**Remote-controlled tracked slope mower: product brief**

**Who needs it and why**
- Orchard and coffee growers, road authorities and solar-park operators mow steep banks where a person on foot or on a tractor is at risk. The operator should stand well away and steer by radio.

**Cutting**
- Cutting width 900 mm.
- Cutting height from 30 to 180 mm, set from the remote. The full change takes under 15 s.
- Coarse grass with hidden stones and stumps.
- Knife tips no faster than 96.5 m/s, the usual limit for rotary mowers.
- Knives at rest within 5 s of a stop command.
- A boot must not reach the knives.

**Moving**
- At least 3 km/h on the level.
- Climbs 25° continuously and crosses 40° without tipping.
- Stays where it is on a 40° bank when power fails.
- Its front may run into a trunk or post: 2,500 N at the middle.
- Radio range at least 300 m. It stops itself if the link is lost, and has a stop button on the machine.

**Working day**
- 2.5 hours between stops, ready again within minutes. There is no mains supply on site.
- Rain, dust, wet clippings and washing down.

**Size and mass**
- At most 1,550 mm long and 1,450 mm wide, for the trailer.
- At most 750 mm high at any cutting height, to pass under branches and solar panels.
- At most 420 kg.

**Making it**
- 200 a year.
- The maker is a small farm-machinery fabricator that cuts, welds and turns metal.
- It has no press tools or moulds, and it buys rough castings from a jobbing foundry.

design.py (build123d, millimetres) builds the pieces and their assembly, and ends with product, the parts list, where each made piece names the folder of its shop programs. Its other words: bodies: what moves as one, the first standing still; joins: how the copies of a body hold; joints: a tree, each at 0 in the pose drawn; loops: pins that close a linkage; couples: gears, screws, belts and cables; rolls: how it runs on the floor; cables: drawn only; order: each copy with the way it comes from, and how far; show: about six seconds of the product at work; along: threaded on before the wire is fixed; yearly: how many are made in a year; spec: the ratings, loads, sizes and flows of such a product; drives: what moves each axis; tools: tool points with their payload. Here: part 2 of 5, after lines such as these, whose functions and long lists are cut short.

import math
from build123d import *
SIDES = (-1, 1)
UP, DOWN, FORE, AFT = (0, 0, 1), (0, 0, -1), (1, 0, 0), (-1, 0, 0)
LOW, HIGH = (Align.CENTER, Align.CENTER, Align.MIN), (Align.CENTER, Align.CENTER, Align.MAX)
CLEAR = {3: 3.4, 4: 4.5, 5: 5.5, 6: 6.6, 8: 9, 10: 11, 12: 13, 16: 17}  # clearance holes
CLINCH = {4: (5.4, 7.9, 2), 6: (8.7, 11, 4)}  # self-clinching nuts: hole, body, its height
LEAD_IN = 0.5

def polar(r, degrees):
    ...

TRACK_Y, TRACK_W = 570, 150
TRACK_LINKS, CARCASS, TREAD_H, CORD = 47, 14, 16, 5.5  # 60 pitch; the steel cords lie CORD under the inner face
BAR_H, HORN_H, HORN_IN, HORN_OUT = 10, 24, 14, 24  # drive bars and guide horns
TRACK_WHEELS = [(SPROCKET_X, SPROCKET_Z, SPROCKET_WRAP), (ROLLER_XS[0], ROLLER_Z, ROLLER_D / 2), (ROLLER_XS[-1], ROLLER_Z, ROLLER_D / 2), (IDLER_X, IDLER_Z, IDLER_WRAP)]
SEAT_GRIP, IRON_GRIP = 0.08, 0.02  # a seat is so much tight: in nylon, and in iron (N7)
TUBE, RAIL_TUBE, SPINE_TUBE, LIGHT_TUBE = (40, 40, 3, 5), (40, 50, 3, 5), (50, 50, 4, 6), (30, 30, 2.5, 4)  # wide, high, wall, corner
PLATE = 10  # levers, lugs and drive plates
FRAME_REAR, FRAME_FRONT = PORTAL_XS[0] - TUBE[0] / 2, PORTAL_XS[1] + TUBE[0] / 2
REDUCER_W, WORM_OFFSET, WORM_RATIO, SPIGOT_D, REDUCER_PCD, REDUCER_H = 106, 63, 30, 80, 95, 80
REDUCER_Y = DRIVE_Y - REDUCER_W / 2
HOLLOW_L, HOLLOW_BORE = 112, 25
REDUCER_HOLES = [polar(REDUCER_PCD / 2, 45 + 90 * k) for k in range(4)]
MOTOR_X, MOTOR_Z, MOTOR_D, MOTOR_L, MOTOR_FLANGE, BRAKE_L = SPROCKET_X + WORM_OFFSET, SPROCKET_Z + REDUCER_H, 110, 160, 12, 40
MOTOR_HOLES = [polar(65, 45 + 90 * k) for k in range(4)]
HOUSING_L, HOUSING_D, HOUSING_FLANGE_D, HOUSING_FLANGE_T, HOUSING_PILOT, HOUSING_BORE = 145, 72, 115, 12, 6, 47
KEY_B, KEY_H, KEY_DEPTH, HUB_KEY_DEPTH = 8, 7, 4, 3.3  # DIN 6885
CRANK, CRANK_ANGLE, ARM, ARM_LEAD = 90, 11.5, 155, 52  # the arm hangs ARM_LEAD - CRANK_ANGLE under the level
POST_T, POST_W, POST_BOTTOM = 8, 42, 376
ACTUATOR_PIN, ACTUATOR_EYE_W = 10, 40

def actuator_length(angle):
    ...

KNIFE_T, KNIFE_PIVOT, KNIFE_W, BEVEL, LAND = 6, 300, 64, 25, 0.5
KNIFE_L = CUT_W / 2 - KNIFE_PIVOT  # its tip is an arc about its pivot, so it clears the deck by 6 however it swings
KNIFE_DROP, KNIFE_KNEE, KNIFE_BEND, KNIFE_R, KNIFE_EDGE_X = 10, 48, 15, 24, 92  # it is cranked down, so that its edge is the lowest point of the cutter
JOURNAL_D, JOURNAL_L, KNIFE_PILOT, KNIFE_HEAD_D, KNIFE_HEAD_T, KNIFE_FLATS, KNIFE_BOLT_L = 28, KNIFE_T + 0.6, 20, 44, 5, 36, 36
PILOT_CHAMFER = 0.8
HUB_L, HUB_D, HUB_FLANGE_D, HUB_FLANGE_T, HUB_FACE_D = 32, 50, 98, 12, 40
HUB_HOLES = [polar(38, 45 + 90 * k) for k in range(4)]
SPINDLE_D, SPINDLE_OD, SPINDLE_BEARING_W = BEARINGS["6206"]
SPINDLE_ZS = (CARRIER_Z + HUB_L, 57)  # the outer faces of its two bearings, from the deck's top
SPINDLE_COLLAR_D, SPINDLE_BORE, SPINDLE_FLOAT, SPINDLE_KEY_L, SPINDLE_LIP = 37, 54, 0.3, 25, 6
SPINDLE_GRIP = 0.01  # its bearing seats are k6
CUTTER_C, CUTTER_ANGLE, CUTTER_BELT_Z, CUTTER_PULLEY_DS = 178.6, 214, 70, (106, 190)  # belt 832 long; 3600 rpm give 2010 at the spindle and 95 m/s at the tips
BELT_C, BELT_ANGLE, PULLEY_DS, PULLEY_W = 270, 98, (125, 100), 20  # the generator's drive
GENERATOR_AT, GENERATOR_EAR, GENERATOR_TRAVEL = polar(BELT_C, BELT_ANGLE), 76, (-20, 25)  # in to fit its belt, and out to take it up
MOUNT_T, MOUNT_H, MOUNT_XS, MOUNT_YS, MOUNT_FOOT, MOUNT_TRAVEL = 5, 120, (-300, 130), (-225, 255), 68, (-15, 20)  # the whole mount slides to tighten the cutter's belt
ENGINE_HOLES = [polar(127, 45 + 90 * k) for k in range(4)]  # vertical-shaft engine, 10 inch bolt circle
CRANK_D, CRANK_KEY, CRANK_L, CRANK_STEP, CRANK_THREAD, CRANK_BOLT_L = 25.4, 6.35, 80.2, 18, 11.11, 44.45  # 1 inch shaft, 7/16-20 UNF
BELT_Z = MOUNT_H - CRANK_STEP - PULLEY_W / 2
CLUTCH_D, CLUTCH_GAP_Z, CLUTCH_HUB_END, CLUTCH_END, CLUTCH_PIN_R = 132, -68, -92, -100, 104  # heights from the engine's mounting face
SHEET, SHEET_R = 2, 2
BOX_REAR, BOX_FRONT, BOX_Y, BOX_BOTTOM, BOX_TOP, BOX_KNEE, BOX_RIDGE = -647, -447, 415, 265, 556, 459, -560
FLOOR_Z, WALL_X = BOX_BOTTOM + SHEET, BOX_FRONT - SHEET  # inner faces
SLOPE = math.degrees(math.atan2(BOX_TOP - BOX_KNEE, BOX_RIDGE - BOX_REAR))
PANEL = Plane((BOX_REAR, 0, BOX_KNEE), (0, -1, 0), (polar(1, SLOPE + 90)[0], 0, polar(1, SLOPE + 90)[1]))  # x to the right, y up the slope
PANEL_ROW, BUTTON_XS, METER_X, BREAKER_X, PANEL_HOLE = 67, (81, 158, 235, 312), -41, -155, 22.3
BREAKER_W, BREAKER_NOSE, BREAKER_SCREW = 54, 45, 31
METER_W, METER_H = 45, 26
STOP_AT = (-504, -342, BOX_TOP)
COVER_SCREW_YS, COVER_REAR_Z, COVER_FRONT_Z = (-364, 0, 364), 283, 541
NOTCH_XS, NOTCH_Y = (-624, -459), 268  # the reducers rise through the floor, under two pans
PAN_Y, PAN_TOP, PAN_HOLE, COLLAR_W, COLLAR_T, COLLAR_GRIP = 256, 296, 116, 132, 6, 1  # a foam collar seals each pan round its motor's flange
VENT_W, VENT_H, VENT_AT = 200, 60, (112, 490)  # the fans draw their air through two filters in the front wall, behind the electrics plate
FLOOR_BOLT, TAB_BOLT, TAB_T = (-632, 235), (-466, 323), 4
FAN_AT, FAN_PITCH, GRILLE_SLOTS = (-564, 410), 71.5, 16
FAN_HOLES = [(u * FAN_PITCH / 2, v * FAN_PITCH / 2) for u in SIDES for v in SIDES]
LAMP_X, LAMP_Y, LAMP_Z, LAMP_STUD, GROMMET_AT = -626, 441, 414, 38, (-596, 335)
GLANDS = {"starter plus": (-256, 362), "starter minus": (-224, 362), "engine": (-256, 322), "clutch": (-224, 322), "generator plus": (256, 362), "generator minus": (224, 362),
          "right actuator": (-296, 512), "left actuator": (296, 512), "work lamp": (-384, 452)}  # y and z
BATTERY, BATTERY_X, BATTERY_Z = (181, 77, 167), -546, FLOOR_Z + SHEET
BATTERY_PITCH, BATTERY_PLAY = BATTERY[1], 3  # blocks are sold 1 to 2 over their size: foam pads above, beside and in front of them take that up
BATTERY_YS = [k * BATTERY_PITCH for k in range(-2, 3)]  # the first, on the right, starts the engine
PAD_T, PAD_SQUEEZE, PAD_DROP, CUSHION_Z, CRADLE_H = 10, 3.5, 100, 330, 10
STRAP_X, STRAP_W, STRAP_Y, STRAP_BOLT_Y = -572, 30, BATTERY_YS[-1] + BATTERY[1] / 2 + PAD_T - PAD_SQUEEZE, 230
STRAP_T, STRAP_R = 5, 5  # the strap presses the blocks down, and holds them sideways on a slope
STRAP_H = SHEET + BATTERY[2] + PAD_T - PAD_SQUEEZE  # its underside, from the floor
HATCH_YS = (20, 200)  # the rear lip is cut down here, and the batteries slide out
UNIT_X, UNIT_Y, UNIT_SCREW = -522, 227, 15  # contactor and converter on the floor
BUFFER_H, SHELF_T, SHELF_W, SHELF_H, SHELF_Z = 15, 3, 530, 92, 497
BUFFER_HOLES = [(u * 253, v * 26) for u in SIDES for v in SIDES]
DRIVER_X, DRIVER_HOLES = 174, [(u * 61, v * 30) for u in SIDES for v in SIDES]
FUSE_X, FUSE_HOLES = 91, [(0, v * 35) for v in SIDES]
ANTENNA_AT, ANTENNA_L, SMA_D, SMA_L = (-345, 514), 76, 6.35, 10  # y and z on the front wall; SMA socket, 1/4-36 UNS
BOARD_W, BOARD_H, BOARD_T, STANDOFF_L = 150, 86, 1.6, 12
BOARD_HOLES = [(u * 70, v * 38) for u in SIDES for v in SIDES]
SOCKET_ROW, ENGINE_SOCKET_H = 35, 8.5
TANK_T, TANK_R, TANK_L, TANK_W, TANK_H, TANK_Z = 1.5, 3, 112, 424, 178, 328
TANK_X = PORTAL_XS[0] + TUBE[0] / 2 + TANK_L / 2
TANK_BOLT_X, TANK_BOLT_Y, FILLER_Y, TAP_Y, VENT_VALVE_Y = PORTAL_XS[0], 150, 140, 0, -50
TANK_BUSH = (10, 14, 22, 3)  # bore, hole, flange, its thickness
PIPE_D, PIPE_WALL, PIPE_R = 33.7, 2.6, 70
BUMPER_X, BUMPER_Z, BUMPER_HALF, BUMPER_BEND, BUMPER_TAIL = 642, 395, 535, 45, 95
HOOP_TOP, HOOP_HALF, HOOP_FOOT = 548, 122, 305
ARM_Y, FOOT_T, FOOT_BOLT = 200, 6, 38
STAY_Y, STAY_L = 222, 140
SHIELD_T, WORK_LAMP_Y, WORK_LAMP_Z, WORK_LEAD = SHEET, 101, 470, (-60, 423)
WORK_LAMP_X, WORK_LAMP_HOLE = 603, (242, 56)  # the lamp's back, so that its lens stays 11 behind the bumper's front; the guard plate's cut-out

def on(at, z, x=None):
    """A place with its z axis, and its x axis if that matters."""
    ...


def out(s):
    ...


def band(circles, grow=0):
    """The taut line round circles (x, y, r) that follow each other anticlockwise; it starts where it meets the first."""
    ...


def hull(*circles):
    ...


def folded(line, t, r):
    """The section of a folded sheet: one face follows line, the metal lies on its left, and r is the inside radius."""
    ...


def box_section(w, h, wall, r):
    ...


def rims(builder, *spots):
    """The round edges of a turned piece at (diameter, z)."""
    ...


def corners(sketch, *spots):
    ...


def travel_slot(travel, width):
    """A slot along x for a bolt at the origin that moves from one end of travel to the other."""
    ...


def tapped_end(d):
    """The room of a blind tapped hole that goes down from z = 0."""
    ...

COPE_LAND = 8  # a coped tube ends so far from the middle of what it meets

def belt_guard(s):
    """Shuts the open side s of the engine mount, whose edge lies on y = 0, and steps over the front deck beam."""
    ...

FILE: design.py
def make_right_belt_guard():
    return belt_guard(-1)


def make_left_belt_guard():
    return belt_guard(1)


SPINDLE_MID, SPINDLE_SPAN = sum(SPINDLE_ZS) / 2, SPINDLE_ZS[1] - SPINDLE_ZS[0]
SPINDLE_END = SPINDLE_SPAN / 2 + HUB_L - 2
SPINDLE_KEY_Z = SPINDLE_END - 2.5 - SPINDLE_KEY_L / 2
SPINDLE_HOUSING_ZS = (SPINDLE_ZS[0] - SPINDLE_LIP - PLATE, SPINDLE_ZS[1] - PLATE)
SPINDLE_SEATS = (SPINDLE_LIP + SPINDLE_BEARING_W + SPINDLE_FLOAT, SPINDLE_BEARING_W)  # depth of each; the upper bearing alone carries the cutter's weight


def make_spindle_housing():
    """Its flange seats on z = 0; its lower lip overlaps the blade hub and keeps grass from the bearing."""
    (bottom, top), pilot, seat = SPINDLE_HOUSING_ZS, SPIGOT_D - 0.05, SPINDLE_OD - IRON_GRIP
    root = (HOUSING_D / 2 + 2.5, HOUSING_FLANGE_T)
    with BuildPart() as housing:
        with BuildSketch(Plane.XZ) as section:
            Polygon((0, bottom), (pilot / 2, bottom), (pilot / 2, 0), (HOUSING_FLANGE_D / 2, 0), (HOUSING_FLANGE_D / 2, HOUSING_FLANGE_T), root, (root[0] - 1, top), (0, top), align=None)
            fillet(corners(section, root), 2)
        revolve(axis=Axis.Z)
        Cylinder(SPINDLE_BORE / 2, 3 * top, mode=Mode.SUBTRACT)
        with Locations((0, 0, bottom)):
            Cylinder(seat / 2, SPINDLE_SEATS[0], align=LOW, mode=Mode.SUBTRACT)
        with Locations((0, 0, top)):
            Cylinder(seat / 2, SPINDLE_SEATS[1], align=HIGH, mode=Mode.SUBTRACT)
        chamfer(rims(housing, (seat, bottom), (seat, top), (pilot, bottom)), 1)
        with Locations(*REDUCER_HOLES):
            Cylinder(CLEAR[8] / 2, HOUSING_FLANGE_T, align=LOW, mode=Mode.SUBTRACT)
    return housing.part


def make_spindle():
    """Alike at both ends, which stop 2 short, so that the end bolts draw hub and pulley tight on the bearings."""
    with BuildPart() as spindle:
        Cylinder((SPINDLE_D - 0.03) / 2, 2 * SPINDLE_END)
        chamfer(spindle.edges().filter_by(GeomType.CIRCLE), LEAD_IN)
        Cylinder((SPINDLE_D + SPINDLE_GRIP) / 2, SPINDLE_SPAN - 2)
        with Locations(*[on((0, 0, u * (SPINDLE_SPAN / 2 - 1)), (0, 0, u)) for u in SIDES]):  # leads each bearing onto its seat
            Cone((SPINDLE_D + SPINDLE_GRIP) / 2, (SPINDLE_D - 0.03) / 2, 1, align=LOW)
        Cylinder(SPINDLE_COLLAR_D / 2, SPINDLE_SPAN - 2 * SPINDLE_BEARING_W)
        with Locations(*[on((0, 0, u * SPINDLE_END), (0, 0, u)) for u in SIDES]):
            add(tapped_end(10), mode=Mode.SUBTRACT)
        with BuildSketch(Plane((SPINDLE_D / 2 - KEY_DEPTH, 0, 0), UP, FORE)):
            with Locations(*[(u * SPINDLE_KEY_Z, 0) for u in SIDES]):
                SlotOverall(SPINDLE_KEY_L, KEY_B)
        extrude(amount=KEY_H, mode=Mode.SUBTRACT)
    return spindle.part


def make_blade_hub():
    spigot = HUB_D - 0.1
    with BuildPart() as hub:
        Cylinder(spigot / 2, PLATE, align=LOW)
        with Locations((0, 0, PLATE)):
            Cylinder(HUB_FLANGE_D / 2, HUB_FLANGE_T, align=LOW)
            Cylinder(SPINDLE_OD / 2 - 1, HUB_L - PLATE - 2, align=LOW)
            Cylinder(HUB_FACE_D / 2, HUB_L - PLATE, align=LOW)
        Cylinder(SPINDLE_D / 2, HUB_L, align=LOW, mode=Mode.SUBTRACT)
        chamfer(rims(hub, (spigot, 0), (SPINDLE_D, HUB_L), (HUB_FLANGE_D, PLATE), (HUB_FLANGE_D, PLATE + HUB_FLANGE_T)), 1)
        Box(SPINDLE_D / 2 + HUB_KEY_DEPTH, KEY_B, HUB_L, align=(Align.MIN, Align.CENTER, Align.MIN), mode=Mode.SUBTRACT)
        with Locations(*HUB_HOLES):
            Cylinder(10 / 2, HUB_L, align=LOW, mode=Mode.SUBTRACT)
    return hub.part


def make_knife_carrier():
    with BuildPart() as carrier:
        with BuildSketch():
            add(hull((-KNIFE_PIVOT, 0, 32), (0, 0, 58), (KNIFE_PIVOT, 0, 32), (0, 0, 58)))
            Circle(HUB_D / 2 + 0.1, mode=Mode.SUBTRACT)
            with Locations(*HUB_HOLES):
                Circle(CLEAR[10] / 2, mode=Mode.SUBTRACT)
            with Locations(*[(u * KNIFE_PIVOT, 0) for u in SIDES]):
                Circle(KNIFE_PILOT / 2, mode=Mode.SUBTRACT)
        extrude(amount=PLATE)
        chamfer(rims(carrier, (KNIFE_PILOT, 0)), PILOT_CHAMFER)  # clears the radius under each knife bolt's shoulder
    return carrier.part


def knife_blank():
    """About its pivot; z = 0 is the cutting plane."""
    half, foot = KNIFE_W / 2, KNIFE_KNEE + KNIFE_DROP / math.tan(math.radians(KNIFE_BEND))
    with BuildPart() as blank:
        with BuildSketch(Plane.XZ):
            add(folded([(-half - 1, KNIFE_DROP), (KNIFE_KNEE, KNIFE_DROP), (foot, 0), (KNIFE_L + 1, 0)], KNIFE_T, KNIFE_R))
        extrude(amount=KNIFE_W, both=True)
        with BuildSketch():
            with Locations((KNIFE_L / 2, 0)):
                SlotCenterToCenter(KNIFE_L, KNIFE_W)
            Circle(KNIFE_L, mode=Mode.INTERSECT)
            Circle(JOURNAL_D / 2 + 0.2, mode=Mode.SUBTRACT)
        extrude(amount=2 * (KNIFE_DROP + KNIFE_T), both=True, mode=Mode.INTERSECT)
    return blank.part


def make_knife():
    run = (KNIFE_T - LAND) / math.tan(math.radians(BEVEL))
    with BuildPart() as knife:
        add(knife_blank())
        with BuildSketch(Plane.YZ.offset(KNIFE_EDGE_X)):
            Polygon((-KNIFE_W / 2, LAND), (run - KNIFE_W / 2, KNIFE_T), (-KNIFE_W / 2, KNIFE_T), align=None)
        extrude(amount=KNIFE_L, mode=Mode.SUBTRACT)
    return knife.part


KNIFE_RELIEF = (13, PLATE - 1, PLATE + 2)  # the thread's undercut: diameter, from, to


def make_knife_bolt():
    """Its shoulder seats on the carrier at z = 0 and its pilot takes the knife's pull; the knife swings on the journal."""
    root, pilot_end, thread = KNIFE_RELIEF
    steps = [(KNIFE_HEAD_D, -JOURNAL_L - KNIFE_HEAD_T, -JOURNAL_L), (JOURNAL_D, -JOURNAL_L, 0), (KNIFE_PILOT - 0.04, 0, pilot_end), (root, pilot_end, thread), (16, thread, KNIFE_BOLT_L)]
    with BuildPart() as bolt:
        for d, start, end in steps:
            with Locations((0, 0, start)):
                Cylinder(d / 2, end - start, align=LOW)
        chamfer(rims(bolt, (KNIFE_HEAD_D, steps[0][1]), (16, KNIFE_BOLT_L)), 1.5)
        chamfer(rims(bolt, (steps[2][0], pilot_end)), LEAD_IN)
        fillet(rims(bolt, (JOURNAL_D, -JOURNAL_L), (steps[2][0], 0)), 0.5)
        Box(KNIFE_FLATS, KNIFE_HEAD_D, 3 * KNIFE_BOLT_L, mode=Mode.INTERSECT)
    return bolt.part


# ---------------------------------------------------------------- control box, about the middle of its underside

BOX_ORIGIN = Pos((BOX_REAR + BOX_FRONT) / 2, 0, BOX_BOTTOM)
IN_BOX = BOX_ORIGIN.inverse()


def in_box(plane):
    return Plane(IN_BOX * plane.location)


def make_box_tray():
    half, lip = BOX_Y - SHEET, BOX_REAR + SHEET
    with BuildPart() as tray:
        with BuildSketch(in_box(Plane.XZ)):
            add(folded([(lip, COVER_REAR_Z + 14), (lip, BOX_BOTTOM), (BOX_FRONT, BOX_BOTTOM), (BOX_FRONT, BOX_TOP - 5)], SHEET, SHEET_R))
        extrude(amount=half, both=True)
        with BuildSketch(in_box(Plane.XY.offset(BOX_BOTTOM))):
            for s in SIDES:
                with Locations((sum(NOTCH_XS) / 2, s * (NOTCH_Y + 100))):
                    RectangleRounded(NOTCH_XS[1] - NOTCH_XS[0], 200, 3)
                with Locations((FLOOR_BOLT[0], s * FLOOR_BOLT[1])):
                    Circle(CLEAR[8] / 2)
                with Locations((STRAP_X, s * STRAP_BOLT_Y)):
                    Circle(CLEAR[6] / 2)
                with Locations(*[(UNIT_X, s * UNIT_Y + u * UNIT_SCREW) for u in SIDES]):
                    Circle(CLEAR[5] / 2)
        extrude(amount=SHEET, mode=Mode.SUBTRACT)
        with BuildSketch(in_box(Plane.YZ.offset(WALL_X))):
            with Locations(*GLANDS.values()):
                Circle(16.2 / 2)
            with Locations(*[(u, SHELF_Z + v) for u, v in BUFFER_HOLES]):
                Circle(CLEAR[4] / 2)
            with Locations(*[(y, COVER_FRONT_Z) for y in COVER_SCREW_YS]):
                Circle(CLINCH[6][0] / 2)
            with Locations(ANTENNA_AT):
                Circle(CLEAR[6] / 2)
            with Locations(*[(s * VENT_AT[0], VENT_AT[1]) for s in SIDES]):
                Rectangle(VENT_W + 0.5, VENT_H + 0.5)
        extrude(amount=SHEET, mode=Mode.SUBTRACT)
        with BuildSketch(in_box(Plane.YZ.offset(lip))):
            with Locations(*[(y, COVER_REAR_Z) for y in COVER_SCREW_YS]):
                Circle(CLINCH[6][0] / 2)
            with Locations(*[(s * sum(HATCH_YS) / 2, FLOOR_Z + CRADLE_H) for s in SIDES]):
                RectangleRounded(HATCH_YS[1] - HATCH_YS[0], 40, 4, align=(Align.CENTER, Align.MIN))
        extrude(amount=SHEET, mode=Mode.SUBTRACT)
    return tray.part


def make_box_end():
    knee = BOX_KNEE - SHEET * math.tan(math.radians((90 - SLOPE) / 2))
    ridge = BOX_RIDGE + SHEET * math.tan(math.radians(SLOPE / 2))
    with BuildPart() as end:
        with BuildSketch(in_box(Plane.XZ)) as wall:
            Polygon((BOX_REAR + SHEET, BOX_BOTTOM), (BOX_FRONT, BOX_BOTTOM), (BOX_FRONT, BOX_TOP - SHEET), (ridge, BOX_TOP - SHEET), (BOX_REAR + SHEET, knee), align=None)
            fillet(wall.vertices(), SHEET_R + 1)
            with Locations(FAN_AT):
                with PolarLocations(24, GRILLE_SLOTS):
                    add(hull((-9.5, 0, 1.6), (9, 0, 4.6)), mode=Mode.SUBTRACT)
                with Locations(*FAN_HOLES):
                    Circle(5.8 / 2, mode=Mode.SUBTRACT)
            with Locations(TAB_BOLT):
                Circle(CLEAR[8] / 2, mode=Mode.SUBTRACT)
            with Locations(GROMMET_AT):
                Circle(12 / 2, mode=Mode.SUBTRACT)
        extrude(amount=SHEET / 2, both=True)
    return end.part


def motor_pan(s):
    """Roofs the notch in the floor on side s, from the rear lip to the front wall; the motor's flange stands in its hole."""
    with BuildPart() as pan:
        with BuildSketch(in_box(Plane.YZ.offset(BOX_REAR + 2 * SHEET))):
            add(folded([(s * (BOX_Y - SHEET), PAN_TOP), (s * PAN_Y, PAN_TOP), (s * PAN_Y, FLOOR_Z)][::s], SHEET, SHEET_R))
        extrude(amount=WALL_X - BOX_REAR - 2 * SHEET)
        fillet(pan.edges().filter_by(Axis.Y).group_by(Axis.Z)[0], SHEET_R + 0.5)
        with BuildSketch(in_box(Plane.XY.offset(PAN_TOP))):
            with Locations((MOTOR_X, s * REDUCER_Y)):
                RectangleRounded(PAN_HOLE, PAN_HOLE, 3)
        extrude(amount=-SHEET, mode=Mode.SUBTRACT)
    return pan.part


def make_right_motor_pan():
    return motor_pan(-1)


def make_left_motor_pan():
    return motor_pan(1)


def make_motor_collar():
    with BuildPart() as collar:
        with BuildSketch():
            RectangleRounded(COLLAR_W, COLLAR_W, 10)
            RectangleRounded(MOTOR_D - 2 * COLLAR_GRIP, MOTOR_D - 2 * COLLAR_GRIP, 5, mode=Mode.SUBTRACT)
        extrude(amount=COLLAR_T)
    return collar.part


def make_box_cover():
    lip = BOX_FRONT + SHEET
    with BuildPart() as cover:
        with BuildSketch(in_box(Plane.XZ)):
            add(folded([(lip, COVER_FRONT_Z - 10), (lip, BOX_TOP), (BOX_RIDGE, BOX_TOP), (BOX_REAR, BOX_KNEE), (BOX_REAR, BOX_BOTTOM + 1)], SHEET, SHEET_R))
        extrude(amount=BOX_Y, both=True)
        with BuildSketch(in_box(PANEL)):
            with Locations(*[(x, PANEL_ROW) for x in BUTTON_XS]):
                Circle(PANEL_HOLE / 2)
            with Locations((METER_X, PANEL_ROW)):
                Rectangle(METER_W + 0.5, METER_H + 0.5)
            with Locations((BREAKER_X, PANEL_ROW)):
                Rectangle(BREAKER_W + 0.6, BREAKER_NOSE + 0.6)
                with Locations(*[(0, u * BREAKER_SCREW) for u in SIDES]):
                    Circle(CLEAR[4] / 2)
        extrude(amount=-SHEET, mode=Mode.SUBTRACT)
        with Locations(IN_BOX * Pos(STOP_AT)):
            Cylinder(PANEL_HOLE / 2, SHEET, align=HIGH, mode=Mode.SUBTRACT)
        with Locations(*[IN_BOX * on((x, y, z), FORE) for x, z in ((BOX_REAR + SHEET, COVER_REAR_Z), (lip, COVER_FRONT_Z)) for y in COVER_SCREW_YS]):
            Cylinder(CLEAR[6] / 2, SHEET, align=HIGH, mode=Mode.SUBTRACT)
    return cover.part


def make_lamp_bracket():
    """Its foot lies on y = 0; the lamp stands on its wing at x = 0."""
    with BuildPart() as bracket:
        with BuildSketch():
            add(folded([(0, 44), (0, 0), (19, 0)], SHEET, SHEET_R))
        extrude(amount=53, both=True)
        with BuildSketch(Plane.YZ):
            with Locations(*[(LAMP_Y - BOX_Y, u * LAMP_STUD) for u in SIDES]):
                Circle(CLEAR[4] / 2)
            with Locations((LAMP_Y - BOX_Y, 0)):
                Circle(4)
        extrude(amount=SHEET, mode=Mode.SUBTRACT)
    return bracket.part


def make_battery_strap():
    leg, foot, top = STRAP_Y + STRAP_T, STRAP_BOLT_Y + 13, STRAP_H + STRAP_T
    with BuildPart() as strap:
        with BuildSketch(Plane.YZ):
            add(folded([(foot, STRAP_T), (leg, STRAP_T), (leg, top), (-leg, top), (-leg, STRAP_T), (-foot, STRAP_T)], STRAP_T, STRAP_R))
        extrude(amount=STRAP_W / 2, both=True)
        with BuildSketch():
            with Locations(*[(0, s * STRAP_BOLT_Y) for s in SIDES]):
                SlotCenterToCenter(4, CLEAR[6], rotation=90)
        extrude(amount=STRAP_T, mode=Mode.SUBTRACT)
    return strap.part


def make_battery_pad():
    """Lines the strap's top and legs."""
    with BuildPart() as pad:
        Box(STRAP_W, 2 * STRAP_Y, PAD_DROP, align=HIGH)
        fillet(pad.edges().filter_by(Axis.X).group_by(Axis.Z)[-1], STRAP_R)
        with Locations((0, 0, -PAD_T)):
            Box(STRAP_W, 2 * (STRAP_Y - PAD_T), PAD_DROP, align=HIGH, mode=Mode.SUBTRACT)
    return pad.part


def make_battery_cushion():
    with BuildPart() as cushion:
        Box(STRAP_W, len(BATTERY_YS) * BATTERY_PITCH, PAD_T, align=LOW)
    return cushion.part


def make_battery_cradle():
    half = BATTERY[0] / 2 + SHEET
    with BuildPart() as cradle:
        with BuildSketch(Plane.XZ):
            add(folded([(-half, CRADLE_H), (-half, 0), (half + BATTERY_PLAY, 0), (half + BATTERY_PLAY, CRADLE_H)], SHEET, SHEET_R))
        extrude(amount=STRAP_Y - 5, both=True)
    return cradle.part


SHELF_NUTS = [(s * x + u, v) for x, holes in ((DRIVER_X, DRIVER_HOLES), (FUSE_X, FUSE_HOLES)) for s in SIDES for u, v in holes]
STANDOFF_D = 4.2


def make_electrics_plate():
    with BuildPart() as plate:
        with BuildSketch():
            RectangleRounded(SHELF_W, SHELF_H, 5)
            for spots, d in ((BUFFER_HOLES, CLEAR[4]), (SHELF_NUTS, CLINCH[4][0]), (BOARD_HOLES, STANDOFF_D)):
                with Locations(*spots):
                    Circle(d / 2, mode=Mode.SUBTRACT)
        extrude(amount=-SHELF_T)
    return plate.part


def make_control_board():
    with BuildPart() as board:
        with BuildSketch():
            Rectangle(BOARD_W, BOARD_H)
            with Locations(*BOARD_HOLES):
                Circle(3.2 / 2, mode=Mode.SUBTRACT)
        extrude(amount=BOARD_T)
    return board.part


# ---------------------------------------------------------------- fuel tank, about the middle of its underside

def make_tank_shell():
    """Top, rear wall and floor."""
    rear, front = -TANK_L / 2, TANK_L / 2 - TANK_T
    with BuildPart() as shell:
        with BuildSketch(Plane.XZ):
            add(folded([(front, TANK_H), (rear, TANK_H), (rear, 0), (front, 0)], TANK_T, TANK_R))
        extrude(amount=TANK_W / 2 - TANK_T, both=True)
        fillet(shell.edges().filter_by(Axis.Z).group_by(Axis.X)[-1], TANK_R)
        with BuildSketch(Plane.XY.offset(TANK_H)):
            with Locations((0, FILLER_Y)):
                Circle(20)
            with Locations((0, TAP_Y), (0, VENT_VALVE_Y)):
                Circle(TANK_BUSH[1] / 2)
        extrude(amount=-TANK_T, mode=Mode.SUBTRACT)
    return shell.part


def make_tank_lid():
    """Front wall and both ends."""
    x, y = TANK_L / 2, TANK_W / 2
    with BuildPart() as lid:
        with BuildSketch():
            add(folded([(-x, -y), (x, -y), (x, y), (-x, y)], TANK_T, TANK_R))
        extrude(amount=TANK_H)
        fillet(lid.edges().filter_by(Axis.Y).group_by(Axis.X)[0], TANK_R + TANK_T)
    return lid.part


BRACKET_T = 3


def make_tank_bracket():
    """Its corner lies on the tank's rear wall and the cross member's top."""
    with BuildPart() as bracket:
        with BuildSketch(Plane.XZ):
            add(folded([(-TUBE[0] + 2, 0), (0, 0), (0, 60)], BRACKET_T, BRACKET_T))
        extrude(amount=25, both=True)
        with Locations((TANK_BOLT_X - TANK_X + TANK_L / 2, 0)):
            Cylinder(CLEAR[10] / 2, BRACKET_T, align=LOW, mode=Mode.SUBTRACT)
    return bracket.part


# ---------------------------------------------------------------- front guard, about the middle of the bumper

def bent_pipe(points):
    with BuildPart() as pipe:
        with BuildLine() as centre:
            FilletPolyline(*points, radius=PIPE_R)
        with BuildSketch(Plane(points[0], z_dir=Vector(points[1]) - Vector(points[0]))):
            Circle(PIPE_D / 2)
            Circle(PIPE_D / 2 - PIPE_WALL, mode=Mode.SUBTRACT)
        sweep(path=centre.wire())
    return pipe.part


TAIL_OUT, TAIL_BACK = polar(BUMPER_TAIL, BUMPER_BEND)
BUMPER_LINE = [(-TAIL_BACK, -BUMPER_HALF - TAIL_OUT, 0), (0, -BUMPER_HALF, 0), (0, BUMPER_HALF, 0), (-TAIL_BACK, BUMPER_HALF + TAIL_OUT, 0)]
HOOP_H = HOOP_TOP - BUMPER_Z
HOOP_SLOPE = math.degrees(math.atan2(HOOP_H, HOOP_FOOT - HOOP_HALF))
HOOP_LINE = [(0, -HOOP_FOOT, 0), (0, -HOOP_HALF, HOOP_H), (0, HOOP_HALF, HOOP_H), (0, HOOP_FOOT, 0)]


def make_bumper_tube():
    return bent_pipe(BUMPER_LINE)


def make_hoop():
    with BuildPart() as hoop:
        add(bent_pipe(HOOP_LINE))
        with Locations(on((0, 0, 0), out(1))):  # notched onto the bumper
            Cylinder(PIPE_D / 2 + 0.15, 2 * BUMPER_HALF, mode=Mode.SUBTRACT)
    return hoop.part


def make_guard_plate():
    r, top = PIPE_D / 2, HOOP_H - PIPE_D / 2 - 7
    half = lambda z: HOOP_FOOT - r / math.sin(math.radians(HOOP_SLOPE)) - z / math.tan(math.radians(HOOP_SLOPE))
    with BuildPart() as plate:
        with BuildSketch(Plane.YZ) as outline:
            Polygon((-half(r), r), (half(r), r), (half(top), top), (-half(top), top), align=None)
            fillet(outline.vertices().group_by(Axis.Y)[-1], 40)
            fillet(outline.vertices().group_by(Axis.Y)[0], 5)
            with Locations((0, WORK_LAMP_Z - BUMPER_Z)):
                RectangleRounded(*WORK_LAMP_HOLE, 14, mode=Mode.SUBTRACT)
        extrude(amount=SHIELD_T / 2, both=True)
    return plate.part


def make_work_lamp_bracket():
    """The lamp's back lies on its web at x = 0; its feet are welded behind the guard plate."""
    depth, half = BUMPER_X - SHIELD_T / 2 - WORK_LAMP_X, WORK_LAMP_HOLE[0] / 2
    with BuildPart() as bracket:
        with BuildSketch():
            add(folded([(depth, -half - 20), (depth, -half), (0, -half), (0, half), (depth, half), (depth, half + 20)], SHIELD_T, SHEET_R))
        extrude(amount=20, both=True)
        with BuildSketch(Plane.YZ):
            with Locations(*[(s * WORK_LAMP_Y, 0) for s in SIDES]):
                Circle(CLEAR[6] / 2)
        extrude(amount=-SHIELD_T, mode=Mode.SUBTRACT)
    return bracket.part


ARM_L = BUMPER_X - FRAME_FRONT - FOOT_T


def make_bumper_arm():
    with BuildPart() as arm:
        with BuildSketch(Plane.YZ.offset(-ARM_L)):
            add(box_section(*LIGHT_TUBE))
        extrude(amount=ARM_L - COPE_LAND - 2)
        with Locations(on((0, 0, 0), out(1))):
            Cylinder(PIPE_D / 2, 2 * LIGHT_TUBE[0], mode=Mode.SUBTRACT)
    return arm.part


def make_bumper_foot():
    with BuildPart() as foot:
        with BuildSketch(Plane.YZ):
            with Locations((0, -5)):
                RectangleRounded(2 * FOOT_BOLT + 34, 50, 6)
            with Locations(*[(u * FOOT_BOLT, 0) for u in SIDES]):
                Circle(CLEAR[10] / 2, mode=Mode.SUBTRACT)
        extrude(amount=FOOT_T)
    return foot.part


def make_guard_stay():
    with BuildPart() as stay:
        with BuildSketch(Plane.XZ):
            add(box_section(*LIGHT_TUBE))
        extrude(amount=STAY_L / 2, both=True)
    return stay.part


# ---------------------------------------------------------------- bought units

def make_track():
    """Lies in the x-y plane round its wheels, with a drive bar on top of the sprocket."""
    half, cords = TRACK_W / 2, band(TRACK_WHEELS, CORD)
    pitch = cords.length / TRACK_LINKS

    def link(k):
        """x along the track, y across it, z out from its inner face."""
        at, way = cords.position_at(k / TRACK_LINKS % 1), cords.tangent_at(k / TRACK_LINKS % 1)
        normal = way.cross(Vector(UP))
        return Location(Plane(at - normal * CORD, way, normal))

    with BuildPart() as core:  # a steel bar with its two guide horns
        with BuildSketch(Plane.XZ):
            Polygon((-7, -BAR_H), (7, -BAR_H), (11, 2), (-11, 2), align=None)
        extrude(amount=HORN_IN, both=True)
        with BuildSketch(Plane.XZ.offset(HORN_IN), Plane.XZ.offset(-HORN_OUT)):
            Polygon((-5, -HORN_H), (5, -HORN_H), (13, 2), (-13, 2), align=None)
        extrude(amount=HORN_OUT - HORN_IN)
    with BuildPart() as block:
        for z, wide in ((CARCASS - 4, 19), (CARCASS + TREAD_H, 11)):
            with BuildSketch(Plane.XY.offset(z)):
                Polygon((-wide, 15), (wide, 15), (wide, 42), (wide + 9, half - 0.5), (9 - wide, half - 0.5), (-wide, 42), align=None)
        loft(ruled=True)
    with BuildPart() as track:
        with BuildSketch(Plane(link(0) * Plane.YZ.location)):
            Polygon((-46, 0), (46, 0), (half, 8), (half, CARCASS), (-half, CARCASS), (-half, 8), align=None)
        sweep(path=band(TRACK_WHEELS))
        with Locations(*[link(k + 0.5) for k in range(TRACK_LINKS)]):
            Box(pitch - 25, 2 * HORN_IN - 2, 3 * CARCASS, mode=Mode.SUBTRACT)
        with Locations(*[link(k) for k in range(TRACK_LINKS)]):
            add(core.part)
        with Locations(*[link(k + u / 2) * Rot(0, 0, 180 * u) for k in range(TRACK_LINKS) for u in (0, 1)]):
            add(block.part)
        Box(1000, TREAD_H, TRACK_W, align=(Align.CENTER, Align.MAX, Align.CENTER), mode=Mode.SUBTRACT)  # the blocks flatten on the ground
    return track.part


def make_reducer_case():
    """Size 63 worm reducer: the output runs along y, the worm stands at +x."""
    across = on((0, 0, 0), out(1))
    with BuildPart() as case:
        with Locations(across):
            Cylinder(64, 84)
            fillet(case.edges().filter_by(GeomType.CIRCLE), 5)
            Cylinder(HOUSING_FLANGE_D / 2, REDUCER_W)
            Cylinder(SPIGOT_D / 2 - 0.02, HOLLOW_L - 0.5)
        with Locations((WORM_OFFSET, 0, REDUCER_H)):
            Cylinder(33, REDUCER_H + 62, align=HIGH)
            Box(MOTOR_D, MOTOR_D, MOTOR_FLANGE, align=HIGH)
            with Locations(*MOTOR_HOLES):
                Cylinder(8 / 2, MOTOR_FLANGE, align=HIGH, mode=Mode.SUBTRACT)
        with Locations(*[(WORM_OFFSET + 4, 0, z) for z in range(-48, 49, 12)]):
            Box(68, 72, 4)  # cooling ribs
        with Locations(across):
            Cylinder(54, 28, mode=Mode.SUBTRACT)
            Cylinder(20.2, HOLLOW_L, mode=Mode.SUBTRACT)
        with Locations((WORM_OFFSET, 0, 0)):
            Cylinder(20, 58, mode=Mode.SUBTRACT)
        with Locations((WORM_OFFSET, 0, -51)):
            Cylinder(12.7, REDUCER_H + 51, align=LOW, mode=Mode.SUBTRACT)
        with Locations(*[on((x, s * REDUCER_W / 2, z), out(s)) for s in SIDES for x, z in REDUCER_HOLES]):
            Cylinder(8 / 2, 18, align=HIGH, mode=Mode.SUBTRACT)
    return case.part


def make_worm_wheel():
    with BuildPart() as wheel:
        Cylinder(20, HOLLOW_L)
        Cylinder(48, 27)
        Cylinder(HOLLOW_BORE / 2, HOLLOW_L, mode=Mode.SUBTRACT)
        Box(HOLLOW_BORE / 2 + HUB_KEY_DEPTH, KEY_B, HOLLOW_L, align=(Align.MIN, Align.CENTER, Align.CENTER), mode=Mode.SUBTRACT)
    return wheel.part


def motor_shaft():
    """19 mm with its key, down from the motor's flange."""
    with BuildPart() as shaft:
        Cylinder(19 / 2, 40, align=HIGH)
        with Locations((9, 0, 0)):
            Box(6, 6, 36, align=HIGH)
    return shaft.part

def make_worm():
    with BuildPart() as worm:
        with Locations((0, 0, -50.5)):
            Cylinder(12.6, REDUCER_H + 50, align=LOW)
        Cylinder(WORM_OFFSET - 48.3, 57)
        with Locations((0, 0, REDUCER_H)):
            add(motor_shaft(), mode=Mode.SUBTRACT)
    return worm.part


def make_motor_case():
    with BuildPart() as case:
        with BuildSketch():
            RectangleRounded(MOTOR_D, MOTOR_D, 6)
            with Locations(*MOTOR_HOLES):
                Circle(CLEAR[8] / 2, mode=Mode.SUBTRACT)
        extrude(amount=MOTOR_FLANGE)
        Cylinder(MOTOR_D / 2 - 5, MOTOR_L, align=LOW)
        with Locations(*[(0, 0, z) for z in range(30, MOTOR_L, 16)]):
            Cylinder(MOTOR_D / 2 - 0.5, 4)  # cooling ribs
        with Locations((-58, 0, 110)):
            Box(24, 28, 44)  # terminal box
        with Locations(on((-59, 0, 120), out(1)), on((-61, 0, 98), out(1))):
            Cylinder(8, 40)  # its sockets, on either side
        with Locations((0, 0, 20)):
            Cylinder(46, MOTOR_L - 32, align=LOW, mode=Mode.SUBTRACT)
        Cylinder(10.1, MOTOR_L, align=LOW, mode=Mode.SUBTRACT)
    return case.part


def make_motor_stator():
    with BuildPart() as stator:
        with Locations((0, 0, 26)):
            Cylinder(46, 108, align=LOW)
            Cylinder(27.5, 108, align=LOW, mode=Mode.SUBTRACT)
    return stator.part


def make_hall_board():
    with BuildPart() as board:
        with Locations((0, 0, MOTOR_L - 12)):
            Cylinder(35, 1.6, align=HIGH)
            Cylinder(18, 1.6, align=HIGH, mode=Mode.SUBTRACT)
    return board.part


def make_motor_rotor():
    with BuildPart() as rotor:
        add(motor_shaft())
        Cylinder(10, MOTOR_L + 14, align=LOW)
        with Locations((0, 0, 20.3)):
            Cylinder(16, MOTOR_L - 32.6, align=LOW)
        with Locations((0, 0, 35)):
            Cylinder(27, 90, align=LOW)  # magnets
        with Locations((0, 0, MOTOR_L + 6)):
            Cylinder(38, 8, align=LOW)  # brake disc
    return rotor.part


def make_motor_brake():
    with BuildPart() as brake:
        with Locations((0, 0, MOTOR_L)):
            Cylinder(51, BRAKE_L, align=LOW)
            fillet(brake.edges().sort_by(Axis.Z)[-1], 4)
            Cylinder(39, 14.3, align=LOW, mode=Mode.SUBTRACT)
    return brake.part


ACTUATOR_L = actuator_length(CRANK_ANGLE)
GEAR_Z, ACTUATOR_MOTOR_X, ACTUATOR_MOTOR_L = 66, 5, 138


def make_actuator_clevis():
    """The actuator lies along z from its rear pin; its motor points to +y."""
    with BuildPart() as clevis:
        with BuildSketch(Plane.XZ):
            add(hull((0, 0, 17), (19, 37, 3), (-17, 37, 3)))
            Circle(ACTUATOR_PIN / 2 + 0.1, mode=Mode.SUBTRACT)
        extrude(amount=ACTUATOR_EYE_W / 2, both=True)
        with Locations((0, 0, 30)):
            Box(60, POST_T + 0.6, 60, align=HIGH, mode=Mode.SUBTRACT)
    return clevis.part


def make_actuator_drive():
    with BuildPart() as drive:
        with Locations((ACTUATOR_MOTOR_X, 0, GEAR_Z)):
            Box(55, 44, 52)
        fillet(drive.edges(), 3)
        with Locations((0, 0, GEAR_Z)):
            Cylinder(21, 62, align=LOW)
        with BuildSketch(Plane.XY.offset(GEAR_Z)):
            with Locations((ACTUATOR_MOTOR_X, 0)):
                Polygon((0, 21), (27, 21), (27, 112), (24, 116), (20, 116), (20, ACTUATOR_MOTOR_L - 4), (16, ACTUATOR_MOTOR_L), (0, ACTUATOR_MOTOR_L), align=None)
        revolve(axis=Axis((ACTUATOR_MOTOR_X, 0, GEAR_Z), out(1)))
        with Locations((25, 0, 128)):  # the end switches' lead enters its strip here
            Cylinder(7, 12, align=HIGH)
        with Locations((0, 0, 92)):
            Cylinder(11.15, 40, align=LOW, mode=Mode.SUBTRACT)
    return drive.part


def make_actuator_tube():
    with BuildPart() as tube:
        with Locations((0, 0, 128)):
            Cylinder(19, 122, align=LOW)
        chamfer(tube.edges().sort_by(Axis.Z)[-1], 2.5)
        with BuildSketch(Plane.XY.offset(128)):  # the end switches' strip
            with Locations((23, 0)):
                RectangleRounded(20, 20, 4)
        extrude(amount=104)
        Cylinder(11.15, 250, align=LOW, mode=Mode.SUBTRACT)
    return tube.part


def make_actuator_rod():
    with BuildPart() as rod:
        with Locations((0, 0, ACTUATOR_L)):
            Cylinder(11, 228, align=HIGH)
        with Locations(on((0, 0, ACTUATOR_L), out(1))):
            Cylinder(12, LIGHT_TUBE[0] - 0.6)
            Cylinder(ACTUATOR_PIN / 2 + 0.1, LIGHT_TUBE[0], mode=Mode.SUBTRACT)
    return rod.part


CASE_H, CYLINDER_Z = 160, 98
STARTER_AT, DIPSTICK_AT, PUMP_AT, SHROUD_H = (-85, -158), (105, -165), (137, 160, 120), 253


def make_engine_block():
    """Stands on its mounting face, about the crankshaft; the cylinder points forward."""
    with BuildPart() as block:
        with BuildSketch():
            RectangleRounded(250, 250, 70)
        extrude(amount=CASE_H)
        fillet(block.edges().group_by(Axis.Z)[0], 3)
        with BuildSketch(Plane.XY.offset(52)):  # the sump's joint
            RectangleRounded(264, 264, 77)
        extrude(amount=12)
        Cylinder(35, 12, align=HIGH)
        with BuildSketch(Plane.YZ.offset(120)):
            with Locations((0, CYLINDER_Z)):
                RectangleRounded(112, 100, 25)
        extrude(amount=176)
        fillet(block.edges().group_by(Axis.X)[-1], 8)
        with BuildSketch(*[Plane.YZ.offset(x) for x in range(142, 262, 13)]):  # cooling fins
            with Locations((0, CYLINDER_Z)):
                RectangleRounded(156, 122, 20)
        extrude(amount=4)
        with Locations((175, 120, 125)):
            Box(50, 130, 44)  # inlet and carburettor
        with Locations(PUMP_AT):
            Box(26, 44, 44)  # fuel pump
        with Locations(on((DIPSTICK_AT[0], -80, 40), out(-1))):
            Cylinder(11, -DIPSTICK_AT[1] - 70, align=LOW)
        with Locations((*DIPSTICK_AT, 36)):
            Cylinder(10, 170, align=LOW)
        with Locations((0, 0, -12)):
            Cylinder(17.7, CASE_H + 12, align=LOW, mode=Mode.SUBTRACT)
        with Locations((0, 0, 30)):
            Cylinder(75, 110, align=LOW, mode=Mode.SUBTRACT)  # crankcase
        with Locations(*ENGINE_HOLES):
            Cylinder(10 / 2, 26, align=LOW, mode=Mode.SUBTRACT)
    return block.part


def make_engine_shroud():
    with BuildPart() as shroud:
        for z, r, nose, half in ((CASE_H, 160, 240, 78), (198, 160, 238, 78), (232, 151, 200, 66), (SHROUD_H, 130, 130, 45)):
            with BuildSketch(Plane.XY.offset(z)):
                add(hull((0, 0, r), (nose, -half, 40), (nose, half, 40)))
        loft()
        with Locations((0, 0, CASE_H)):
            Cylinder(104, 110, align=LOW, mode=Mode.SUBTRACT)
        with BuildSketch(Plane.XY.offset(CASE_H - 13)):  # air cleaner
            with Locations((180, 172)):
                RectangleRounded(150, 84, 22)
        extrude(amount=80)
    return shroud.part


def make_engine_screen():
    with BuildPart() as screen:
        with BuildSketch(Plane.XZ) as section:
            Polygon(*[(r, SHROUD_H + z) for r, z in ((104, 0), (118, 0), (114, 26), (40, 33), (0, 33), (0, 29), (104, 21))], align=None)
            fillet(corners(section, (114, SHROUD_H + 26)), 8)
        revolve(axis=Axis.Z)
        with BuildSketch(Plane.XY.offset(SHROUD_H + 12)):
            with PolarLocations(72, 30):
                Rectangle(58, 5.5)
        extrude(amount=25, mode=Mode.SUBTRACT)
    return screen.part


def make_engine_silencer():
    with BuildPart() as silencer:
        with Locations(on((190, -160, 85), FORE)):
            Cylinder(42, 130)
        fillet(silencer.edges().filter_by(GeomType.CIRCLE), 10)
        with Locations(on((200, -78, 95), out(-1))):
            Cylinder(15, 60, align=LOW)
        with Locations(on((236, -160, 94), (1, 0, -1), out(1))):  # the tailpipe points down, under the front cross member
            Cylinder(13, 65, align=LOW)
            Cylinder(11, 65, align=LOW, mode=Mode.SUBTRACT)
    return silencer.part


def make_engine_starter():
    with BuildPart() as starter:
        with Locations((*STARTER_AT, 70)):
            Cylinder(34, CASE_H - 70, align=LOW)
            fillet(starter.edges().sort_by(Axis.Z)[0], 6)
        with Locations((STARTER_AT[0] - 40, STARTER_AT[1], 105)):
            Box(30, 50, 36)  # solenoid
    return starter.part


def make_oil_filter():
    with BuildPart() as can:
        with Locations(on((50, 125, 110), out(1))):
            Cylinder(34, 70, align=LOW)
        fillet(can.edges().sort_by(Axis.Y)[-1], 8)
    return can.part


def make_dipstick_cap():
    with BuildPart() as cap:
        with Locations((*DIPSTICK_AT, 206)):
            Cylinder(19, 16, align=LOW)
        fillet(cap.edges().sort_by(Axis.Z)[-1], 3)
    return cap.part


CRANK_KEY_L, CRANK_KEY_Z, CRANK_KEY_TOP = 56, -50, CRANK_D / 2 + 2.8


def make_crankshaft():
    with BuildPart() as shaft:
        Cylinder(CRANK_D / 2, CRANK_L, align=HIGH)
        with Locations((0, 0, -CRANK_STEP)):
            Cylinder(17.5, 190, align=LOW)
        with Locations((0, 0, 30.3)):
            Cylinder(68, 109.4, align=LOW)  # webs
        with Locations((0, 0, CASE_H + 10)):
            Cylinder(98, 70, align=LOW)  # flywheel and fan
        with BuildSketch(Plane((CRANK_KEY_TOP - CRANK_KEY, 0, CRANK_KEY_Z), UP, FORE)):
            SlotOverall(CRANK_KEY_L, CRANK_KEY)
        extrude(amount=CRANK_KEY, mode=Mode.SUBTRACT)
        with Locations((0, 0, -CRANK_L)):
            Cylinder(CRANK_THREAD / 2, 32, align=LOW, mode=Mode.SUBTRACT)
    return shaft.part


GENERATOR_SHAFT, GENERATOR_KEY = 19, 6


def make_generator_case():
    with BuildPart() as case:
        with BuildSketch():
            add(hull((0, -GENERATOR_EAR, 13), (0, 0, 62), (0, GENERATOR_EAR, 13), (0, 0, 62)))
            with Locations(*[(0, u * GENERATOR_EAR) for u in SIDES]):
                Circle(10 / 2, mode=Mode.SUBTRACT)
        extrude(amount=14)
        Cylinder(60, 135, align=LOW)
        fillet(case.edges().sort_by(Axis.Z)[-1], 10)
        with Locations(*[(0, 0, z) for z in range(50, 120, 11)]):
            Cylinder(68, 4)
        with Locations(Location(polar(64, 180 - BELT_ANGLE), 180 - BELT_ANGLE) * Pos(0, 0, 32)):
            Box(26, 56, 28)  # rectifier and regulator
        with Locations((0, 0, 15)):
            Cylinder(40.5, 100, align=LOW, mode=Mode.SUBTRACT)
        Cylinder(12.7, 15, align=LOW, mode=Mode.SUBTRACT)
    return case.part


def generator_nose():
    with BuildPart() as nose:
        with Locations((0, 0, -CRANK_STEP)):
            Cylinder(GENERATOR_SHAFT / 2, 43, align=HIGH)
            with Locations((9, 0, 0)):
                Box(GENERATOR_KEY, GENERATOR_KEY, 43, align=HIGH)
    return nose.part


def make_generator_rotor():
    with BuildPart() as rotor:
        add(generator_nose())
        with Locations((0, 0, -CRANK_STEP)):
            Cylinder(12.5, 40, align=LOW)
        with Locations((0, 0, 15.3)):
            Cylinder(40, 99.4, align=LOW)
        with Locations((0, 0, -CRANK_STEP - 43)):
            Cylinder(10 / 2, 22, align=LOW, mode=Mode.SUBTRACT)
    return rotor.part


BELT_W, BELT_H, BELT_TOP, BELT_FLANK = 13, 8, 3.3, math.tan(math.radians(20))  # section A


def pulley(d, z, hub_d, hub_zs):
    """Its belt runs at height z; its hub reaches from one height to the other."""
    rim, root, half, mouth = d / 2 + BELT_TOP, d / 2 + BELT_TOP - 12, PULLEY_W / 2, BELT_W / 2
    with BuildPart() as wheel:
        with BuildSketch(Plane.XZ):
            with Locations((0, z)):
                Polygon((0, -half), (rim, -half), (rim, -mouth), (root, 12 * BELT_FLANK - mouth), (root, mouth - 12 * BELT_FLANK), (rim, mouth), (rim, half), (0, half), align=None)
        revolve(axis=Axis.Z)
        with Locations((0, 0, hub_zs[0])):
            Cylinder(hub_d / 2, hub_zs[1] - hub_zs[0], align=LOW)
    return wheel.part


def keyed_bore(d, key, reach, length):
    """Goes down from z = 0."""
    with BuildPart() as bore:
        Cylinder(d / 2, length, align=HIGH)
        Box(reach, key, length, align=(Align.MIN, Align.CENTER, Align.MAX))
    return bore.part


def crank_bore():
    return keyed_bore(CRANK_D + 0.03, CRANK_KEY, CRANK_KEY_TOP + 0.2, CRANK_L + 2)


CLUTCH_TOP, CLUTCH_HUB_D, GENERATOR_HUB_L = -CRANK_STEP - PULLEY_W, 38, 46


def make_engine_pulley():
    with BuildPart() as wheel:
        add(pulley(PULLEY_DS[0], BELT_Z - MOUNT_H, 48, (CLUTCH_TOP, -CRANK_STEP)))
        add(crank_bore(), mode=Mode.SUBTRACT)
    return wheel.part


def make_generator_pulley():
    with BuildPart() as wheel:
        add(pulley(PULLEY_DS[1], BELT_Z - MOUNT_H, 48, (-CRANK_STEP - GENERATOR_HUB_L, -CRANK_STEP)))
        add(keyed_bore(GENERATOR_SHAFT, GENERATOR_KEY, 12.2, MOUNT_H), mode=Mode.SUBTRACT)
    return wheel.part


def make_spindle_pulley():
    """Hangs from the top of its hub."""
    mid = CUTTER_BELT_Z - SPINDLE_ZS[1] - HUB_L
    with BuildPart() as wheel:
        add(pulley(CUTTER_PULLEY_DS[1], mid, HUB_FACE_D, (-HUB_L, 0)))
        with Locations((0, 0, mid)):
            Cylinder(CUTTER_PULLEY_DS[1] / 2 - 16, PULLEY_W, align=LOW, mode=Mode.SUBTRACT)
            Cylinder(30, -mid, align=LOW)
        add(keyed_bore(SPINDLE_D, KEY_B, SPINDLE_D / 2 + HUB_KEY_DEPTH, HUB_L), mode=Mode.SUBTRACT)
    return wheel.part


def make_clutch_rotor():
    """Keyed to the crankshaft."""
    with BuildPart() as rotor:
        with Locations((0, 0, CLUTCH_TOP)):
            Cylinder(CLUTCH_HUB_D / 2, CLUTCH_TOP - CLUTCH_HUB_END, align=HIGH)
        with Locations((0, 0, CLUTCH_GAP_Z)):
            Cylinder(CLUTCH_D / 2 - 6, 8, align=HIGH)
        add(crank_bore(), mode=Mode.SUBTRACT)
        Cylinder(6, MOUNT_H, align=HIGH, mode=Mode.SUBTRACT)
    return rotor.part


def make_clutch_pulley():
    """Runs on the rotor's hub. The coil draws its armature onto the rotor; without current, springs draw it onto the brake."""
    with BuildPart() as wheel:
        add(pulley(CUTTER_PULLEY_DS[0], CUTTER_BELT_Z - MOUNT_H, 70, (CLUTCH_GAP_Z, CUTTER_BELT_Z - MOUNT_H)))
        with Locations((0, 0, CLUTCH_GAP_Z)):
            Cylinder(CLUTCH_D / 2 - 4, 5, align=LOW)
        Cylinder(CLUTCH_HUB_D / 2, MOUNT_H, align=HIGH, mode=Mode.SUBTRACT)
    return wheel.part


def make_clutch_field():
    """Coil and brake; a pin in its slotted arm keeps it from turning."""
    with BuildPart() as field:
        with BuildSketch(Plane.XZ):
            Polygon((24, CLUTCH_END), (CLUTCH_D / 2, CLUTCH_END), (CLUTCH_D / 2, CLUTCH_GAP_Z + 7.5), (52, CLUTCH_GAP_Z + 7.5), (52, CLUTCH_GAP_Z + 5.4), (63, CLUTCH_GAP_Z + 5.4),
                    (63, CLUTCH_GAP_Z - 8.4), (CLUTCH_HUB_D / 2, CLUTCH_GAP_Z - 8.4), (CLUTCH_HUB_D / 2, CLUTCH_HUB_END + 0.5), (24, CLUTCH_HUB_END + 0.5), align=None)
        revolve(axis=Axis.Z)
        with BuildSketch(Plane.XY.offset(CLUTCH_END)):
            with Locations(Location(polar(CLUTCH_PIN_R, CUTTER_ANGLE), CUTTER_ANGLE - 180)):
                add(travel_slot((MOUNT_TRAVEL[0], MOUNT_TRAVEL[1] + 20), 32))
                add(travel_slot(MOUNT_TRAVEL, 10), mode=Mode.SUBTRACT)
        extrude(amount=4)
    return field.part


def v_belt(diameters, centres):
    """Round a pulley at the origin and one on the x axis."""
    line = band([(0, 0, diameters[0] / 2), (centres, 0, diameters[1] / 2)])
    start, way, low = line.position_at(0), line.tangent_at(0), BELT_W / 2 - BELT_H * BELT_FLANK
    with BuildPart() as belt:
        with BuildSketch(Plane(start, way.cross(Vector(UP)), way)):
            Polygon((BELT_TOP, -BELT_W / 2), (BELT_TOP, BELT_W / 2), (BELT_TOP - BELT_H, low), (BELT_TOP - BELT_H, -low), align=None)
        sweep(path=line)
    return belt.part


def make_v_belt():
    return v_belt(PULLEY_DS, BELT_C)


def make_cutter_belt():
    return v_belt(CUTTER_PULLEY_DS, CUTTER_C)


TERMINAL_X, TERMINAL_Y, TERMINAL_H = -77, 24, 10  # with lugs and boots


def make_battery():
    with BuildPart() as battery:
        Box(*BATTERY, align=LOW)
        fillet(battery.edges(), 2.5)
        with Locations(*[(TERMINAL_X, u * TERMINAL_Y, BATTERY[2]) for u in SIDES]):
            Cylinder(6, TERMINAL_H, align=LOW)
    return battery.part


def make_motor_driver():
    with BuildPart() as driver:
        with BuildSketch():
            RectangleRounded(134, 84, 4)
            with Locations(*DRIVER_HOLES):
                Circle(CLEAR[4] / 2, mode=Mode.SUBTRACT)
        extrude(amount=4)
        Box(98, 84, 36, align=LOW)
        with Locations((0, 0, 36)):
            with GridLocations(10.5, 0, 10, 1):
                Box(3, 84, 10, align=LOW)
        with Locations((52, 0, 21)):
            Box(6, 80, 16)  # supply, phase, sensor and brake plugs
        with Locations(*[(-52, u * SOCKET_ROW, 29) for u in SIDES]):
            Box(6, 12, 10)  # command and set-up plugs
    return driver.part


def floor_unit(height):
    with BuildPart() as unit:
        Box(44, 48, height, align=LOW)
        fillet(unit.edges().filter_by(Axis.Z), 5)
        with Locations(*[(0, u * UNIT_SCREW, 0) for u in SIDES]):
            Cylinder(5 / 2, 12, align=LOW, mode=Mode.SUBTRACT)
        with Locations(*[(0, u * 13, height) for u in SIDES]):
            Cylinder(4, 10, align=LOW)  # terminals
    return unit.part


CONTACTOR_H, CONVERTER_H = 58, 66


def make_contactor():
    return floor_unit(CONTACTOR_H)


def make_converter():
    return floor_unit(CONVERTER_H)


def make_fuse_holder():
    with BuildPart() as holder:
        with BuildSketch():
            RectangleRounded(24, 82, 5)
            with Locations(*FUSE_HOLES):
                Circle(CLEAR[4] / 2, mode=Mode.SUBTRACT)
        extrude(amount=4)
        Box(22, 58, 26, align=LOW)
    return holder.part


def make_receiver():
    with BuildPart() as receiver:
        Box(26, 47, 15, align=LOW)
        fillet(receiver.edges().filter_by(Axis.Z), 2)
        Cylinder(SMA_D / 2, SMA_L, align=HIGH)
    return receiver.part


def make_antenna():
    """Elbowed: it stands up along x."""
    with BuildPart() as antenna:
        with Locations(on((-6, 0, SMA_L + 4), FORE)):
            Cylinder(5, ANTENNA_L + 6, align=LOW)
        fillet(antenna.edges().sort_by(Axis.X)[-1], 3)
        Cylinder(4.5, SMA_L + 4, align=LOW)
        Cylinder(SMA_D / 2, SMA_L, align=LOW, mode=Mode.SUBTRACT)
    return antenna.part


def make_breaker():
    with BuildPart() as breaker:
        with Locations((0, 0, -SHEET)):
            Box(BREAKER_W, 76, 38, align=HIGH)
            Box(BREAKER_W, BREAKER_NOSE, 24, align=LOW)
            with Locations(*[(0, u * BREAKER_SCREW) for u in SIDES]):
                Cylinder(4 / 2, 10, align=HIGH, mode=Mode.SUBTRACT)
        chamfer(breaker.edges().group_by(Axis.Z)[-1].filter_by(Axis.X), 3)
    return breaker.part


def make_breaker_toggle():
    with BuildPart() as toggle:
        with Locations((0, 4, 22)):
            with GridLocations(26, 0, 2, 1):
                Box(12, 12, 8, align=LOW)
        with Locations((0, 4, 29)):
            Box(46, 9, 6, align=LOW)
    return toggle.part


def make_voltmeter():
    with BuildPart() as meter:
        Box(METER_W + 5, METER_H + 4, 2.5, align=LOW)
        chamfer(meter.edges().group_by(Axis.Z)[-1], 1)
        Box(METER_W, METER_H, 20, align=HIGH)
        with Locations((0, 0, 1)):
            Box(METER_W - 9, METER_H - 8, 2, align=LOW, mode=Mode.SUBTRACT)
        with BuildSketch(Plane.XZ):  # two sprung catches
            Polygon((METER_W / 2, -SHEET - 0.05), (METER_W / 2, -9), (METER_W / 2 + 0.75, -SHEET - 0.05), align=None)
            mirror(about=Plane.YZ)
        extrude(amount=5, both=True)
        with Locations(*[(u * (METER_W / 2 - 2.2), 0, 0) for u in SIDES]):
            Box(2, METER_H, 18, align=HIGH, mode=Mode.SUBTRACT)
    return meter.part


def make_voltmeter_glass():
    with BuildPart() as glass:
        with Locations((0, 0, 1)):
            Box(METER_W - 9, METER_H - 8, 1.5, align=LOW)
    return glass.part


def make_button_body():
    with BuildPart() as body:
        Cylinder(12.5, 2.2, align=LOW)
        chamfer(body.edges().sort_by(Axis.Z)[-1], 0.8)
        Cylinder(11, 16, align=HIGH)
        Cylinder(10, 30, align=HIGH)
        with Locations((0, 0, -0.3)):
            Cylinder(9.6, 3, align=LOW, mode=Mode.SUBTRACT)
    return body.part


def make_button_cap():
    with BuildPart() as cap:
        with Locations((0, 0, -0.3)):
            Cylinder(9.5, 3.2, align=LOW)
        fillet(cap.edges().sort_by(Axis.Z)[-1], 0.6)
    return cap.part


def thin_nut(d, flats, height):
    with BuildPart() as nut:
        with BuildSketch():
            RegularPolygon(flats / 2, 6, major_radius=False)
            Circle(d / 2, mode=Mode.SUBTRACT)
        extrude(amount=height)
    return nut.part


def make_stop_body():
    with BuildPart() as body:
        Cylinder(29.5 / 2, 11, align=LOW)
        fillet(body.edges().sort_by(Axis.Z)[-1], 1.2)
        Cylinder(11, 13, align=HIGH)
        with Locations((0, 0, 11)):
            Cylinder(9.2, 12, mode=Mode.SUBTRACT)
        with Locations((0, 0, -13)):  # the contact block clips into a groove on this neck
            Cylinder(9, 3, align=HIGH)
        with Locations((0, 0, -16)):
            Cone(9, 9.5, 2.5, align=HIGH)
    return body.part


def make_stop_head():
    with BuildPart() as head:
        with BuildSketch(Plane.XZ) as section:
            Polygon((0, 10), (9, 10), (9, 15), (16, 15), (17, 25), (20, 26), (20, 34), (0, 36), align=None)
            fillet(corners(section, (20, 34)), 4)
        revolve(axis=Axis.Z)
    return head.part


def make_stop_contacts():
    with BuildPart() as contacts:
        with Locations((0, 0, -13)):
            Box(29.5, 29.5, 6, align=HIGH)
            with GridLocations(10, 0, 2, 1):
                Box(9.7, 38, 34, align=HIGH)
        add(make_stop_body(), mode=Mode.SUBTRACT)
    return contacts.part


def make_fan_frame():
    with BuildPart() as frame:
        with BuildSketch(Plane.XY, Plane.XY.offset(21)):
            RectangleRounded(80, 80, 3.5)
        extrude(amount=4)
        Cylinder(39.8, 25, align=LOW)
        Cylinder(38.2, 25, align=LOW, mode=Mode.SUBTRACT)
        Cylinder(17.5, 3, align=LOW)
        with PolarLocations(27.5, 4):
            Box(23, 4.2, 3, align=LOW)
        with Locations(*FAN_HOLES):
            Cylinder(4.3 / 2, 25, align=LOW, mode=Mode.SUBTRACT)
    return frame.part


def make_fan_rotor():
    with BuildPart() as rotor:
        with Locations((0, 0, 3.2)):
            Cylinder(17.5, 21, align=LOW)
        with Locations((0, 0, 14)):
            with PolarLocations(25, 7):
                Box(20, 22, 1.2, rotation=(48, 0, 0))
    return rotor.part


def make_vent_louvre():
    with BuildPart() as louvre:
        with BuildSketch():
            RectangleRounded(VENT_W + 14, VENT_H + 14, 4)
        extrude(amount=8)
        Box(VENT_W, VENT_H, 12, align=HIGH)
        Box(VENT_W - 4, VENT_H - 4, 12, align=HIGH, mode=Mode.SUBTRACT)
        with Locations((0, -2, 4)):
            with GridLocations(0, 9, 1, 6):
                Box(VENT_W - 8, 6, 18, rotation=(25, 0, 0), mode=Mode.SUBTRACT)
        with BuildSketch(Plane.YZ):  # two sprung catches
            Polygon((VENT_H / 2, -SHEET - 0.05), (VENT_H / 2, -9), (VENT_H / 2 + 0.75, -SHEET - 0.05), align=None)
            mirror(about=Plane.YZ)
        extrude(amount=10, both=True)
    return louvre.part


def make_vent_filter():
    with BuildPart() as mat:
        Box(VENT_W - 4, VENT_H - 4, 10, align=HIGH)
    return mat.part


def make_lamp_base():
    with BuildPart() as base:
        with BuildSketch():
            SlotOverall(106, 35)
        extrude(amount=6)
        with Locations(*[(u * LAMP_STUD, 0) for u in SIDES]):
            Cylinder(4 / 2, 10, align=HIGH)
    return base.part


def make_lamp_lens():
    with BuildPart() as lens:
        with BuildSketch(Plane.XY.offset(6)):
            SlotOverall(100, 29)
        extrude(amount=7)
        fillet(lens.edges().group_by(Axis.Z)[-1], 3)
        with Locations((0, 0, 13)):
            with GridLocations(9.5, 11, 9, 2):
                Cylinder(3.5, 1.5, align=LOW)
    return lens.part


def make_work_lamp():
    with BuildPart() as lamp:
        with BuildSketch():
            RectangleRounded(236, 52, 12)
        extrude(amount=42)
        with Locations(*[(s * WORK_LAMP_Y, 0) for s in SIDES]):
            Cylinder(6 / 2, 12, align=LOW, mode=Mode.SUBTRACT)
    return lamp.part


def make_work_lamp_lens():
    with BuildPart() as lens:
        with BuildSketch(Plane.XY.offset(42)):
            RectangleRounded(224, 42, 8)
        extrude(amount=2.5)
    return lens.part


def make_gland():
    with BuildPart() as gland:
        with BuildSketch():
            RegularPolygon(19 / 2, 6, major_radius=False)
        extrude(amount=15)
        Cylinder(9, 23, align=LOW)
        fillet(gland.edges().sort_by(Axis.Z)[-1], 3)
        Cylinder(8, 8, align=HIGH)
        Cylinder(5, 60, mode=Mode.SUBTRACT)
    return gland.part


def make_grommet():
    with BuildPart() as grommet:
        with Locations((0, 0, 1), (0, 0, -SHEET - 1)):
            Cylinder(7.5, 2)
        Cylinder(6, SHEET, align=HIGH)
        Cylinder(4, 20, mode=Mode.SUBTRACT)
    return grommet.part


def make_buffer():
    with BuildPart() as buffer:
        Cylinder(7.5, BUFFER_H, align=LOW)
        with Locations((0, 0, BUFFER_H / 2)):
            Cylinder(4 / 2, BUFFER_H + 20)
    return buffer.part


def make_filler_neck():
    with BuildPart() as neck:
        Cylinder(22, 24, align=LOW)
        Cylinder(20, 24, align=LOW, mode=Mode.SUBTRACT)
    return neck.part
